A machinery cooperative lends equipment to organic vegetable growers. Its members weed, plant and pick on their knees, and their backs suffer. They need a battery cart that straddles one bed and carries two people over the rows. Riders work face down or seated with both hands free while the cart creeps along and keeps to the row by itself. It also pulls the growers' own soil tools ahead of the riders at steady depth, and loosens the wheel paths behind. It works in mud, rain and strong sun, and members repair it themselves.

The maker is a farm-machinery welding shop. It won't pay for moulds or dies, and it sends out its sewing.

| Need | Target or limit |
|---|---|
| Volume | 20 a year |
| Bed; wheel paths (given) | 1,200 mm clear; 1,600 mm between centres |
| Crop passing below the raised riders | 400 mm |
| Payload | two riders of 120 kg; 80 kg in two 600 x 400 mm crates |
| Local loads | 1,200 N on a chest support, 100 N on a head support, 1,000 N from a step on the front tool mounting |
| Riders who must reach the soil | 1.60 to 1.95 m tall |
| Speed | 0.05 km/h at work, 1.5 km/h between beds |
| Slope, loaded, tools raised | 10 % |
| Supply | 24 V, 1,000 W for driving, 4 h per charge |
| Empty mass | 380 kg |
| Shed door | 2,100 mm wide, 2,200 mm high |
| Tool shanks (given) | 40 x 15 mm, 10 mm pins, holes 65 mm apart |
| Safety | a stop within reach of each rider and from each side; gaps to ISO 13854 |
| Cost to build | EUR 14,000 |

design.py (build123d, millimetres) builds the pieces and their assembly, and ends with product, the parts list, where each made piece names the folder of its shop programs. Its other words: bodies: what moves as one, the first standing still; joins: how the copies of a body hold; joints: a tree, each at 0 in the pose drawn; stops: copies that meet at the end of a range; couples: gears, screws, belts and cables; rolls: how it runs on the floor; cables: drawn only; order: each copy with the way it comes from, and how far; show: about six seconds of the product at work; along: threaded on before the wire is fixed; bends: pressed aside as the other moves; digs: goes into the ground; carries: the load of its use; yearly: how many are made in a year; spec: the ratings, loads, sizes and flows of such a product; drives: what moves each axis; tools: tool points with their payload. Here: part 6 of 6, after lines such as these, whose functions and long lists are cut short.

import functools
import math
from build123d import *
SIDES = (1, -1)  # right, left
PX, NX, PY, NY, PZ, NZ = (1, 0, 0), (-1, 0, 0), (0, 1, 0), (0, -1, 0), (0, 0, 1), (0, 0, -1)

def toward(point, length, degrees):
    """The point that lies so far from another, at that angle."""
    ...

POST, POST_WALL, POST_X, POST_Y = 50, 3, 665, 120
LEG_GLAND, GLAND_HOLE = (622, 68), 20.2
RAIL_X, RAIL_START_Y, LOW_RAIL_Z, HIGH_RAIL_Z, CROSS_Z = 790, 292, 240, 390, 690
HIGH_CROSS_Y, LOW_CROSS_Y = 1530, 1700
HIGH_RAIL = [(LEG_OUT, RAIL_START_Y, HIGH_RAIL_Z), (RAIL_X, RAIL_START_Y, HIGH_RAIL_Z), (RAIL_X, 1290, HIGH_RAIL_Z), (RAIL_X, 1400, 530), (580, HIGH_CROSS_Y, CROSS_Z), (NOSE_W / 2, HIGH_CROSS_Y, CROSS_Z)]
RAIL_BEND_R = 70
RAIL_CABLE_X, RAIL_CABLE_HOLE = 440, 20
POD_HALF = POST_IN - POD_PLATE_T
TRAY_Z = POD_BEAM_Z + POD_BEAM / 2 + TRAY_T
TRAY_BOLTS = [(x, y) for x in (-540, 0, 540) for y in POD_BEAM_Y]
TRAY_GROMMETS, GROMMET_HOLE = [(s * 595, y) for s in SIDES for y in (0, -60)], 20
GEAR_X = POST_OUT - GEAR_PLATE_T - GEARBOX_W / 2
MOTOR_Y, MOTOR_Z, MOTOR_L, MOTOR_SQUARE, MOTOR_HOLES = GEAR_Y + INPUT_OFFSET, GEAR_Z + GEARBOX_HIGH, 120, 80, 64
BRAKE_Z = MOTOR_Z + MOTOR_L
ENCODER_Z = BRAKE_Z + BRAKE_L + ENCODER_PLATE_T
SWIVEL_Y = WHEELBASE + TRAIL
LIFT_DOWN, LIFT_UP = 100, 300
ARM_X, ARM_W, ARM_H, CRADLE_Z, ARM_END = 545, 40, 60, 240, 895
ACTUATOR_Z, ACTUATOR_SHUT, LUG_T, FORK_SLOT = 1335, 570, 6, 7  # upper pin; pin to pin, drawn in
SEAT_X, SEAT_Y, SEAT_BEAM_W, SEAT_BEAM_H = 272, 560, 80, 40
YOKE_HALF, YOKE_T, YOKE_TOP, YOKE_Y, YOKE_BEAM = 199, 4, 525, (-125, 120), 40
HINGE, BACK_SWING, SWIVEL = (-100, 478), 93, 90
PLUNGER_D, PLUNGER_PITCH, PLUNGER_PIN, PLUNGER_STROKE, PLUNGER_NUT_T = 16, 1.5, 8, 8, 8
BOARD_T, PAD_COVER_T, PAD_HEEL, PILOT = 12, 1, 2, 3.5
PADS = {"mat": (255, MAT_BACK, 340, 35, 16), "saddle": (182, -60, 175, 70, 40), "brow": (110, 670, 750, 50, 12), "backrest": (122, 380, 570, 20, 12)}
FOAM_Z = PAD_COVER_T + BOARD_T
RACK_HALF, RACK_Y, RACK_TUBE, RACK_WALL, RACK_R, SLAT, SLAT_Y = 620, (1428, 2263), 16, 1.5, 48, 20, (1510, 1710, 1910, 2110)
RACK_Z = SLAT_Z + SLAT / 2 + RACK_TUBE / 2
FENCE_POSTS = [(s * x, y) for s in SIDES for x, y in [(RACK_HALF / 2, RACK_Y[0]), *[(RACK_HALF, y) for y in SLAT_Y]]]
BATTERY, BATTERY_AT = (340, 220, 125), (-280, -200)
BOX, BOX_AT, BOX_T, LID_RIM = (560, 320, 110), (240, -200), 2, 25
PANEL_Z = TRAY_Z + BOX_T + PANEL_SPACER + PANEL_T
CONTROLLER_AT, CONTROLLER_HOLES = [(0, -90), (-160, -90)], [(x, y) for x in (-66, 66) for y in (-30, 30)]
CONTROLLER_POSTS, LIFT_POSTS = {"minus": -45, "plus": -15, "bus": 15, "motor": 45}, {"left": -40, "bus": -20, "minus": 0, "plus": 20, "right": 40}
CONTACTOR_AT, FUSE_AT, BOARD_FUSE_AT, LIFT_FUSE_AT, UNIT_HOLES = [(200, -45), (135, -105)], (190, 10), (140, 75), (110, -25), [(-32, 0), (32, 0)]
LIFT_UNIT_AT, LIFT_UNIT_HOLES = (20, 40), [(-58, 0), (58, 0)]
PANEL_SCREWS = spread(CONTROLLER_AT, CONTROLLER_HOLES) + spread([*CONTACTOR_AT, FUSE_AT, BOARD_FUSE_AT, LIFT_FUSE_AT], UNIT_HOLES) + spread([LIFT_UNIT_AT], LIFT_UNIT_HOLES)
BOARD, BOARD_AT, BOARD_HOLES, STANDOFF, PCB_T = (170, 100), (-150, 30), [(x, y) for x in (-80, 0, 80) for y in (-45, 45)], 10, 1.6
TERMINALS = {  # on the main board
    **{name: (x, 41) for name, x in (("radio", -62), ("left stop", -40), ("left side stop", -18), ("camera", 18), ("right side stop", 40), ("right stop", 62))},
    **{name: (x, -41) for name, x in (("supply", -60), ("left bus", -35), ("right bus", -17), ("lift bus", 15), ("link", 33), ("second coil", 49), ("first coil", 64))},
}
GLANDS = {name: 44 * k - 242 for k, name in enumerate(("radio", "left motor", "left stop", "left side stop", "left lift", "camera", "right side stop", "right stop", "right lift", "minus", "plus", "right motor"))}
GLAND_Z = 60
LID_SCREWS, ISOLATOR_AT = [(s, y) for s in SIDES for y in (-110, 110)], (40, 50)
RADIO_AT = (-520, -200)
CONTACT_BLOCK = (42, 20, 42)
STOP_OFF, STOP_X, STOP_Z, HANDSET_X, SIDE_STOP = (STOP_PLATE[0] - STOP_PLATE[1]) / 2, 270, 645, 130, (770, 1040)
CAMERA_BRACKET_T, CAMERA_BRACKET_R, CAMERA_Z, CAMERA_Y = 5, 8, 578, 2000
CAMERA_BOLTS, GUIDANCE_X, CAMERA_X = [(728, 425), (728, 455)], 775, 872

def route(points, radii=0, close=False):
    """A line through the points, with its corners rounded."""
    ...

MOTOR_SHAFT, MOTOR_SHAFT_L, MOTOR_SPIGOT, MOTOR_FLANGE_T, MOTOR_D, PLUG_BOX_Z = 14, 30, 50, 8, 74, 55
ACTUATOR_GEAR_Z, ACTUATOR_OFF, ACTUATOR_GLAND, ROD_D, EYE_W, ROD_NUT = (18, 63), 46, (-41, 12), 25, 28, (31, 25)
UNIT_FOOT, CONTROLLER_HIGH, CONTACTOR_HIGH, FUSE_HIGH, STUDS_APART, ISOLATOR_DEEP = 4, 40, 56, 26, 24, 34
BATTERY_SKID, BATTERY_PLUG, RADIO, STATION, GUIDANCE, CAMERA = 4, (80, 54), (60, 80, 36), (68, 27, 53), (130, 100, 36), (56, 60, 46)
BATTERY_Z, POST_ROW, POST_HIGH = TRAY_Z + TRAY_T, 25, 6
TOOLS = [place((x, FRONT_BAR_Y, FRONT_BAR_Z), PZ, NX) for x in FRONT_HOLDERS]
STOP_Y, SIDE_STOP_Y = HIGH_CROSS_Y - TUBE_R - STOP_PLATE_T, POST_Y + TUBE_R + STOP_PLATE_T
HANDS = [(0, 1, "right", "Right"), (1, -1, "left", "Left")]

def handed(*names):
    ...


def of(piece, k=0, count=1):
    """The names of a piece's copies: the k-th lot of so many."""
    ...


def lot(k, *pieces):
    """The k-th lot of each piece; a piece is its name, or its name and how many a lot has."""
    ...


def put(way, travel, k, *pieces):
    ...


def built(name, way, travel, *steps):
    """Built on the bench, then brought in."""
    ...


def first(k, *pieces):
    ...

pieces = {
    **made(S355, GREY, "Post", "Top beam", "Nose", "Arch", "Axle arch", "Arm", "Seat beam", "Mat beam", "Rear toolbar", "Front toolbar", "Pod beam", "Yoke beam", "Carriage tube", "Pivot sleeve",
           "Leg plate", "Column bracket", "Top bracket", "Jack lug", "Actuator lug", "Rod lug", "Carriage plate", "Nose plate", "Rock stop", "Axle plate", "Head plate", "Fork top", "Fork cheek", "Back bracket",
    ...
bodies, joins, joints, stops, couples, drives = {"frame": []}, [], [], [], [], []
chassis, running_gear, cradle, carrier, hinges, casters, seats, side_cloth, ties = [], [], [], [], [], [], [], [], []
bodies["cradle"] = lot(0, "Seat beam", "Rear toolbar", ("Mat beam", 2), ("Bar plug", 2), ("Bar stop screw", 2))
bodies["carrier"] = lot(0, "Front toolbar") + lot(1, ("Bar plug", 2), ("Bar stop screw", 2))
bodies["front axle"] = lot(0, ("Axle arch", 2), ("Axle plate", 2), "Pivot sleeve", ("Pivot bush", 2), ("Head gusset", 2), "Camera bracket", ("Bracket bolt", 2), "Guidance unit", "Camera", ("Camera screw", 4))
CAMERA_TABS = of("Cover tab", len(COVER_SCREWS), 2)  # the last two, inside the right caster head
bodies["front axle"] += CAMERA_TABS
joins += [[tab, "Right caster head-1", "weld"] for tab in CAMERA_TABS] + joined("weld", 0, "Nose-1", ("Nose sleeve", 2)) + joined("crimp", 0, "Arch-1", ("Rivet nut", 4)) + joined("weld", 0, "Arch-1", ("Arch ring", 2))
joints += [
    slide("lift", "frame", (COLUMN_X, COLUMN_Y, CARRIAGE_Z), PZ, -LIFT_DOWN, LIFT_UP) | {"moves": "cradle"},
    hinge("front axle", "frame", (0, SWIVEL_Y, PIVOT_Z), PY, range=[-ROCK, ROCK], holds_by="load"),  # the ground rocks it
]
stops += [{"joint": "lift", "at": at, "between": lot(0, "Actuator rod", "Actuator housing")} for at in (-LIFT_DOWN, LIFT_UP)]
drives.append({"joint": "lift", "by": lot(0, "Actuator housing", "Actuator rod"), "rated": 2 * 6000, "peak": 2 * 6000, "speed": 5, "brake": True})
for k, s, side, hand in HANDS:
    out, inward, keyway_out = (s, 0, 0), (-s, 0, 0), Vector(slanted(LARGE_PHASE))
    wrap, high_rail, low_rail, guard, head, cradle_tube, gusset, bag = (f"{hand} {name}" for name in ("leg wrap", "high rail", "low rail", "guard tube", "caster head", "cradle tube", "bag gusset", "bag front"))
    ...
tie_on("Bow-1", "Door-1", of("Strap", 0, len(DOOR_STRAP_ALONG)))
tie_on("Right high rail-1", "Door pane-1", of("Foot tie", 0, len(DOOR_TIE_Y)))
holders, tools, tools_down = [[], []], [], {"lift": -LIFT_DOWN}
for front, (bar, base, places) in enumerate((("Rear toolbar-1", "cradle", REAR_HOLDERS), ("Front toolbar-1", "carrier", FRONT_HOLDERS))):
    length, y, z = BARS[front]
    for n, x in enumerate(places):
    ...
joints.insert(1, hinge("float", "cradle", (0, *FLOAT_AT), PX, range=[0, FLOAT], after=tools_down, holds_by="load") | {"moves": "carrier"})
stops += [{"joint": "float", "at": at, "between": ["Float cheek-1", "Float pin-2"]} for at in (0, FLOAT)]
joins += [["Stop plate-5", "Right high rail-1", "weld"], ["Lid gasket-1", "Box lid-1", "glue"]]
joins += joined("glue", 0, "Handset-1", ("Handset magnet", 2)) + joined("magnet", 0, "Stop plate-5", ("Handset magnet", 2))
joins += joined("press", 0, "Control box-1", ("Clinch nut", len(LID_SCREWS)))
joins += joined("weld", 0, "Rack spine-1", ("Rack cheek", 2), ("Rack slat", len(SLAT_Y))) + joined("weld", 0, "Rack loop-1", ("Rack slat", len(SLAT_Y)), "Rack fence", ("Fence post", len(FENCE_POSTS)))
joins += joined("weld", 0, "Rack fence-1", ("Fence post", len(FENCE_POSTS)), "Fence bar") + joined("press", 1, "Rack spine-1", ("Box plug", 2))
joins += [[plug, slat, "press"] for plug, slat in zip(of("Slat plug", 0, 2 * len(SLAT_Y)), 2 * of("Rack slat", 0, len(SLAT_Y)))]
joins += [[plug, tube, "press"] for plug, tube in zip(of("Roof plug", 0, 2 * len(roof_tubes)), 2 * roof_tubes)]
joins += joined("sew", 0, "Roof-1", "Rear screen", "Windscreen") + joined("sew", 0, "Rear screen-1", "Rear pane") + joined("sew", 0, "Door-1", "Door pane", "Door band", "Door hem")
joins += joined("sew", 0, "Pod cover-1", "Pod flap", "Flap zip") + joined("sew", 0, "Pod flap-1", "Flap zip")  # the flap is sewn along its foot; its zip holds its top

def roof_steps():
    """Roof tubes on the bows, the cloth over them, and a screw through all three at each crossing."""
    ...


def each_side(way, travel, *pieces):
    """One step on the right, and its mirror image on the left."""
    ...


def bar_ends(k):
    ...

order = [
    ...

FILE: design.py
    put(PZ, 920, 0, ("Column", 2)), put(NZ, 40, 0, ("Column bolt", 2)), put(PZ, 30, 0, ("Column collar", 2)), put(PZ, 15, 0, ("Collar washer", 4)), put(PZ, 30, 0, ("Collar screw", 4)),
    *each_side(NX, 120, "Actuator housing", "Actuator rod"), put(NY, 45, 0, ("Actuator bolt", 4)), put(PY, 15, 0, ("Actuator nut", 4)), put(NZ, 30, 2, ("Round plug", 2)),
    {"group": "carrier", "steps": [first(0, "Front toolbar"), *carrier, *holders[1], *bar_ends(1)]}, {"put": ["@carrier"], "path": [[0, 0, 10], [0, 1500, 0]]}, *hinges,
    *built("front axle", PY, 250, first(0, ("Axle arch", 2)), put(NZ, 40, 0, *handed("caster head")), {"put": CAMERA_TABS, "from": list(NY), "travel": 20}, put(NZ, 30, 0, ("Head plate", 2)),
           *each_side(PX, 30, "Head gusset"), put(PY, 30, 0, "Axle plate"), put(NY, 30, 1, "Axle plate"),
           put(PY, 150, 0, "Pivot sleeve"), put(PY, 40, 0, "Pivot bush"), put(NY, 40, 1, "Pivot bush")),
    put(PY, 20, 0, "End washer"), put(PY, 40, 0, "End bolt"), *casters,
    {"put": ["Tray-1"], "path": [[0, 0, 5], [0, -600, 0]]}, put(PZ, 60, 0, ("Tray screw", len(TRAY_BOLTS))), put(PZ, 20, 0, ("Tray grommet", len(TRAY_GROMMETS)), ("Rail grommet", 2)),
    put(NX, 20, 2, "Rail grommet"), put(PX, 20, 3, "Rail grommet"),
    put(PZ, 60, 0, "Battery pan", "Radio receiver"), put(PZ, 40, 0, ("Unit screw", 6)),
    *built("control box", PZ, 60, first(0, "Control box"), put(NX, 10, 0, ("Clinch nut", 2)), put(PX, 10, 1, ("Clinch nut", 2)), put(PZ, 120, 0, ("Panel spacer", 4)), put(PZ, 120, 0, "Mounting panel"),
           put(NX, 50, 0, "Isolator"), put(PX, 45, 0, "Isolator nut"), put(PY, 20, 0, ("Cable gland", len(GLANDS))), put(NY, 15, 0, ("Gland nut", len(GLANDS))),
           put(PZ, 120, 0, ("Motor controller", 2), "Lift controller", ("Contactor", 2), "Main fuse", "Lift fuse", "Board fuse", ("Standoff", len(BOARD_HOLES))), put(PZ, 120, 0, ("Foot screw", len(PANEL_SCREWS))),
           put(PZ, 120, 0, "Main board"), put(PZ, 120, 0, ("Board screw", len(BOARD_HOLES)))),
    put(PZ, 120, 0, ("Panel screw", 4)), {"put": of("Unit nut", 0, 10), "path": [[0, 0, -60], [0, -700, 0]]},
    *built("box lid", PZ, 40, first(0, "Box lid"), put(NZ, 40, 0, "Lid gasket")), *each_side(PX, 15, ("Lid screw", 2)),
    {"put": ["Battery-1"], "path": [[0, 0, 40], [0, -450, 0]]}, {"put": ["Battery strap-1"], "in_place": "threaded"},
    *[step for k, (way, entry) in enumerate(((NY, PX), (NY, NX), (PY, NZ), (PY, NZ)))
      for step in (put(way, 30, k, "Stop station base"), put(way, 40, k, ("Station screw", 2)), put(entry, 15, len(GLANDS) + k, "Cable gland"), put(way, 30, k, "Stop station lid", "Stop button"))],
    *built("handset", NY, 30, first(0, "Handset"), put(PY, 10, 0, ("Handset magnet", 2))),
    *built("camera", PY, 40, first(0, "Camera bracket"), put(PZ, 20, 0, "Guidance unit"), put(NZ, 20, 0, "Camera"), put(NZ, 15, 0, ("Camera screw", 2)), put(PZ, 15, 1, ("Camera screw", 2))), put(PY, 20, 0, ("Bracket bolt", 2)),
    *seats, *tools,

    *built("rack", PZ, 100, first(0, "Rack spine"), *each_side(PX, 20, "Rack cheek"), put(PZ, 30, 0, ("Rack slat", len(SLAT_Y))), put(PZ, 30, 0, "Rack loop"), put(PZ, 30, 0, ("Fence post", len(FENCE_POSTS))), put(PZ, 60, 0, "Rack fence"),
           put(PZ, 30, 0, "Fence bar"), put(NY, 30, 2, "Box plug"), put(PY, 30, 3, "Box plug"), *each_side(PX, 30, ("Slat plug", len(SLAT_Y)))),
    put(PX, 90, 0, ("Rack bolt", 2)), put(NX, 20, 0, ("Rack nut", 2)),
    *built("pod cover", PZ, 360, first(0, "Pod cover"), put(NY, 20, 0, "Pod flap"), put(NY, 20, 0, "Flap zip")), put(NY, 20, 0, ("Cloth screw", 4)), put(PY, 20, 1, ("Cloth screw", 4)),
    *built("arch", PZ, 180, first(0, "Arch"), put(NZ, 230, 0, ("Arch ring", 2)), *each_side(PX, 25, ("Rivet nut", 2))), *each_side(PX, 230, "Post sleeve"), *each_side(PX, 30, ("Arch bolt", 2)),
    put(PZ, 120, 0, ("Bow", 2)), *each_side(PX, 55, ("Bow screw", 2)), *each_side(NX, 15, ("Bow nut", 2)), *roof_steps(),
    *built("rear screen", NZ, 30, first(0, "Rear screen"), put(PY, 60, 0, "Rear pane")), put(NY, 40, 0, ("Roll strap", 4)), put(NY, 30, 0, "Windscreen"),
    *built("door", PX, 60, first(0, "Door"), put(NX, 20, 0, "Door pane"), put(PX, 20, 0, "Door band", "Door hem")), *side_cloth, *ties,
]


def lead(d, finish, *points, onward=()):
    """A cable on the frame, round these corners (x, y, z, and a radius if it is more than three diameters)."""
    edges = route([p[:3] for p in points], [p[3] if len(p) > 3 else 3 * d for p in points[1:-1]]).order_edges()
    marks = [(edge @ 0, edge % 0) for edge in edges if edge.length > 2] + [(edges[-1] @ 1, edges[-1] % 1)]
    return {"d": d, "finish": f"{finish} rubber", "through": [["frame", list(at), list(way)] for at, way in marks] + [[body, list(at), list(way)] for body, at, way in onward]}


def in_box(x, y, z):
    return BOX_AT[0] + x, BOX_AT[1] + y, TRAY_Z + z


def on_panel(at, x, y, high):
    return at[0] + x, at[1] + y, PANEL_Z - TRAY_Z + high


def terminal(name):
    return on_panel(BOARD_AT, *TERMINALS[name], STANDOFF + PCB_T)


def fuse_stud(at, s):
    """The supply comes to the right stud, and leaves by the left one; likewise on the contactors."""
    return on_panel(at, s * STUDS_APART / 2, 0, FUSE_HIGH)


def contactor_stud(k, s):
    return on_panel(CONTACTOR_AT[k], s * STUDS_APART / 2, 0, CONTACTOR_HIGH)


def controller_post(k, name):
    return on_panel(CONTROLLER_AT[k], CONTROLLER_POSTS[name], POST_ROW, CONTROLLER_HIGH + POST_HIGH)


def lift_post(name):
    return on_panel(LIFT_UNIT_AT, LIFT_POSTS[name], POST_ROW, CONTROLLER_HIGH + POST_HIGH)


def jumper(d, finish, start, end, high):
    """Inside the box: up from one terminal, across, and down to the other."""
    return lead(d, finish, in_box(*start), in_box(*start[:2], high), in_box(*end[:2], high), in_box(*end))


def out_of_box(start, name, run_y):
    """From a terminal out through its gland."""
    return [in_box(*start), in_box(*start[:2], max(GLAND_Z, start[2] + 22)), in_box(GLANDS[name], 122, GLAND_Z), (BOX_AT[0] + GLANDS[name], run_y, TRAY_Z + GLAND_Z)]


def below_tray(start, name, run_y, s, spot, low):
    """On along the tray, and down through its front grommet, which up to four cables share."""
    x, y = toward((s * TRAY_GROMMETS[0][0], TRAY_GROMMETS[0][1]), 4.3, 90 * spot)
    return [*out_of_box(start, name, run_y), (x, run_y, TRAY_Z + GLAND_Z), (x, y, TRAY_Z + GLAND_Z), (x, y, low)]


def through_rail(s, lane, y):
    """Round the post, and inside the upper rail to the hole in its cross piece."""
    way = [(716, y, 772), (716, 178, 772), (664, RAIL_START_Y, 470), (664, RAIL_START_Y, HIGH_RAIL_Z), *[(*p, RAIL_BEND_R) for p in HIGH_RAIL[1:-1]], (RAIL_CABLE_X, HIGH_CROSS_Y, CROSS_Z), (RAIL_CABLE_X, HIGH_CROSS_Y, CROSS_Z + 55)]
    return [(s * (x + 3 * lane), y + 3 * lane, z - 3 * lane, *radius) for x, y, z, *radius in way]


def battery_core(lane, name):
    x, y, z = BATTERY_AT[0] + BATTERY_PLUG[0] + 9 * lane, 22 - 5 * lane, TRAY_Z + GLAND_Z
    return [(x, BATTERY_AT[1] + BATTERY[1] / 2 + BATTERY_PLUG[1], z), (x, y, z), (BOX_AT[0] + GLANDS[name], y, z), in_box(GLANDS[name], 122, GLAND_Z)]


# Cables are tied to the frame every 300 and end in keyed plugs or ring lugs; ties, plugs and the glands' rubber inserts aren't drawn
# Rail 24 V, power: battery 25.2 V, 75 Ah -> isolator 250 A -> fuse 100 A -> two contactors of 150 A in series, on 16 mm2 cores; 58 A rated, 88 A peak.
#   Two motor controllers, 25 A rated and 40 A peak each, the left one on 10 mm2. One hybrid cable from each takes the phases, the Hall sensors,
#   the brake's 0.6 A and the encoder's 5 V to the plug box of its motor; brake and encoder plug in there.
#   The lift controller, on 2.5 mm2 behind a 15 A fuse: one cable to each actuator (4 A, two Hall lines). It keeps the two in step by their Hall
#   pulses, finds its zero at their end switches, and stops and backs off when either current jumps.
# Rail 24 V, control: from the isolator through a 5 A fuse to the main board, on 1.5 mm2, so that it stays alive when the 100 A fuse blows. It feeds both
#   contactors' coils (0.25 A each), the radio receiver and the guidance unit (0.3 A), and has the RS-485 bus to these and to the three controllers.
# Rail 5 V: the main board's converter, 1 A, for its processor and bus driver. The guidance unit feeds its camera.
# Stop: each of the four buttons breaks two loops, and each loop feeds one contactor's coil; wheels and lift lose their supply, and both brakes close.
#   The link cable senses the stud after each contactor, so that a welded one is found at every start, and precharges the controllers through 47 ohms.
ISOLATOR_STUDS = [(BOX[0] / 2 - BOX_T - ISOLATOR_DEEP, ISOLATOR_AT[0] + s * STUDS_APART / 2, ISOLATOR_AT[1]) for s in SIDES]
GUIDANCE_PLUG = (GUIDANCE_X, CAMERA_Y - GUIDANCE[1] / 2, CAMERA_Z + GUIDANCE[2] / 2)
cables = [
    lead(8, "red", *battery_core(-1, "plus"), in_box(GLANDS["plus"], *ISOLATOR_STUDS[0][1:]), in_box(*ISOLATOR_STUDS[0])),
    lead(8, "black", *battery_core(1, "minus"), in_box(110, 60, 86), in_box(*controller_post(0, "minus")[:2], 86), in_box(*controller_post(0, "minus"))),
    lead(8, "red", in_box(*ISOLATOR_STUDS[1]), in_box(226, *ISOLATOR_STUDS[1][1:]), in_box(*fuse_stud(FUSE_AT, 1))),
    jumper(8, "red", fuse_stud(FUSE_AT, -1), contactor_stud(0, 1), 96),
    jumper(8, "red", contactor_stud(0, -1), contactor_stud(1, 1), 96),
    jumper(8, "red", contactor_stud(1, -1), controller_post(0, "plus"), 96),
    jumper(6, "red", controller_post(0, "plus"), controller_post(1, "plus"), 86),
    jumper(6, "black", controller_post(0, "minus"), controller_post(1, "minus"), 78),
    jumper(3, "red", contactor_stud(1, -1), fuse_stud(LIFT_FUSE_AT, 1), 80),
    jumper(3, "red", fuse_stud(LIFT_FUSE_AT, -1), lift_post("plus"), 72),
    jumper(3, "black", controller_post(0, "minus"), lift_post("minus"), 72),
    jumper(3, "red", fuse_stud(FUSE_AT, 1), fuse_stud(BOARD_FUSE_AT, 1), 70),
    jumper(3, "red", fuse_stud(BOARD_FUSE_AT, -1), terminal("supply"), 66),
    jumper(3, "black", controller_post(1, "minus"), terminal("supply"), 70),
    *[jumper(4, "grey", terminal(name), on_panel(at, 0, 14, CONTACTOR_HIGH - 10), 76) for name, at in zip(("first coil", "second coil"), CONTACTOR_AT)],
    *[jumper(2, "grey", terminal("link"), contactor_stud(1, s), 84 + 2 * s) for s in SIDES],
    jumper(4, "grey", terminal("lift bus"), lift_post("bus"), 76),
    lead(6, "black", *out_of_box(terminal("radio"), "radio", 8), (RADIO_AT[0], 8, TRAY_Z + GLAND_Z), (RADIO_AT[0], -70, TRAY_Z + 20), (RADIO_AT[0], RADIO_AT[1] + RADIO[1] / 2, TRAY_Z + 20)),
    lead(6, "black", *below_tray(terminal("camera"), "camera", 74, 1, 3, 775), *through_rail(1, -1, -2), (520, 1620, 748), (600, 1690, 748),
         onward=[("front axle", (700, 1800, 745), (0.6, 0.8, -0.1)), ("front axle", (GUIDANCE_X, 1885, 660), NZ), ("front axle", GUIDANCE_PLUG, PY)]),
    {"d": 4, "finish": "black rubber", "through": [["front axle", [GUIDANCE_X + GUIDANCE[0] / 2, CAMERA_Y, GUIDANCE_PLUG[2]], list(PX)], ["front axle", [CAMERA_X + 40, CAMERA_Y, GUIDANCE_PLUG[2]], list(PX)],
                                                   ["front axle", [CAMERA_X + 62, CAMERA_Y, CAMERA_Z - 4], list(NZ)], ["front axle", [CAMERA_X + CAMERA[0] / 2, CAMERA_Y, CAMERA_Z - 26], list(NX)]]},
]
for k, s, side, _ in HANDS:
    x, post, grommet, high = GLANDS[f"{side} motor"], controller_post(k, "motor"), (s * TRAY_GROMMETS[1][0], TRAY_GROMMETS[1][1]), TRAY_Z + GLAND_Z
    tails, rod, riser = (s * (GEAR_X + 12), MOTOR_Y + 50, MOTOR_Z + PLUG_BOX_Z), s * (ARM_X - ACTUATOR_GLAND[0]), s * (POD_HALF - 8)
    front, beside_seat = (STOP_Y - STATION[1] / 2, STOP_Z - STOP_OFF), (s * (SIDE_STOP[0] - STOP_OFF), SIDE_STOP_Y + STATION[1] / 2)
    cables += [
        jumper(4, "grey", terminal(f"{side} bus"), controller_post(k, "bus"), 72),
        lead(12, "orange", in_box(*post), in_box(*post[:2], 96), in_box(x, 40, 96), in_box(x, 112, GLAND_Z), (BOX_AT[0] + x, 38, high), (s * 552, 38, high), (*grommet, high), (*grommet, 858),
             (s * LEG_GLAND[0], LEG_GLAND[1], 812), (s * LEG_GLAND[0], LEG_GLAND[1], MOTOR_Z + PLUG_BOX_Z)),
        lead(3, "red", tails, (*tails[:2], BRAKE_Z + 16), (s * (GEAR_X + 8), MOTOR_Y + 37, BRAKE_Z + 16)),
        lead(4.5, "grey", (s * GEAR_X, MOTOR_Y + 53, tails[2]), (s * GEAR_X, MOTOR_Y + 53, ENCODER_Z + 5), (s * GEAR_X, MOTOR_Y + 35.7, ENCODER_Z + 5)),
        lead(6, "black", *below_tray(lift_post(side), f"{side} lift", 50, s, 1, 850), (riser, POST_Y, 850), (riser, POST_Y, ACTUATOR_Z + 15), (rod, POST_Y, ACTUATOR_Z + 15), (rod, POST_Y, ACTUATOR_Z - ACTUATOR_GLAND[1])),
        lead(6, "yellow", *below_tray(terminal(f"{side} stop"), f"{side} stop", 58, s, 1 - s, 769), *through_rail(s, 1, 2), (s * 352, front[0], CROSS_Z + 52), (s * 352, *front), (s * (STOP_X + CONTACT_BLOCK[0] / 2), *front)),
        lead(6, "yellow", *below_tray(terminal(f"{side} side stop"), f"{side} side stop", 66, s, 1 + s, 761), (beside_seat[0], 0, 761), (*beside_seat, 761), (*beside_seat, SIDE_STOP[1] - CONTACT_BLOCK[0] / 2)),
    ]

SHOWN_LOCKS = ("right back lock", "left back lock", "right swivel lock")
SADDLE_TOP = YOKE_TOP + FOAM_Z + PADS["saddle"][3] + PAD_COVER_T
USE_LOADS = [("Chest board-1", 1200), ("Brow board-1", 100), ("Front toolbar-1", 1000)]  # a rider's whole weight as he lies down, his head, and someone stepping on the bar

product = {
    "name": "Electric straddle cart for hand weeding, two seats, 1.20 m bed",
    "yearly": 20,
    "pieces": pieces,
    "bodies": bodies,
    "joins": joins,
    "joints": joints,
    "stops": stops,
    "couples": couples,
    "bends": [lot(n, "R-clip", "Clevis pin") for n in range(len(TOOLS))],
    "drives": drives,
    "tools": [{"on": of("Saddle cover", k)[0], "at": [s * SEAT_X, SEAT_Y, SADDLE_TOP], "payload_kg": 120} for k, s, *_ in HANDS] + [{"on": "Rack spine-1", "at": [0, SWIVEL_Y, RACK_Z], "payload_kg": 80}],
    "rolls": {"along": list(PY), "wheels": [[f"{side} {end}wheel", *of(tyre, k)] for k, _, side, _ in HANDS for end, tyre in (("", "Rear tyre"), ("front ", "Front tyre"))]},
    "digs": of("Share", 0, 3) + of("Shank", 0, 3) + of("Share screw", 0, 6),
    "carries": [{"on": of("Saddle cover", k), "newtons": 1200} for k, *_ in HANDS] + [{"on": of("Rack slat", 0, len(SLAT_Y)), "newtons": 800}],
    "cables": cables,
    "order": order,
    "show": [
        {"move": {"lift": -LIFT_DOWN}, "seconds": 0.8},
        {"move": {"roll": 900}, "seconds": 2, "steady": True},
        {"move": dict.fromkeys(SHOWN_LOCKS, PLUNGER_STROKE), "seconds": 0.2},
        {"move": {"lift": LIFT_UP, "right back": BACK_SWING, "left back": BACK_SWING}, "seconds": 1.5},
        {"move": {"right seat": -SWIVEL, "right caster": 40, "left caster": 40}, "seconds": 0.9},
        {"move": {"right seat": 0, "right caster": 0, "left caster": 0}, "seconds": 0.7},
        {"move": dict.fromkeys(SHOWN_LOCKS, 0), "seconds": 0.2},
    ],
    "spec": {"size": [1840, None, 1960], "grams": 380000, "volts": 24, "watts": 1000, "loads": [{"on": copy, "newtons": newtons, "way": list(NZ)} for copy, newtons in USE_LOADS]},
}
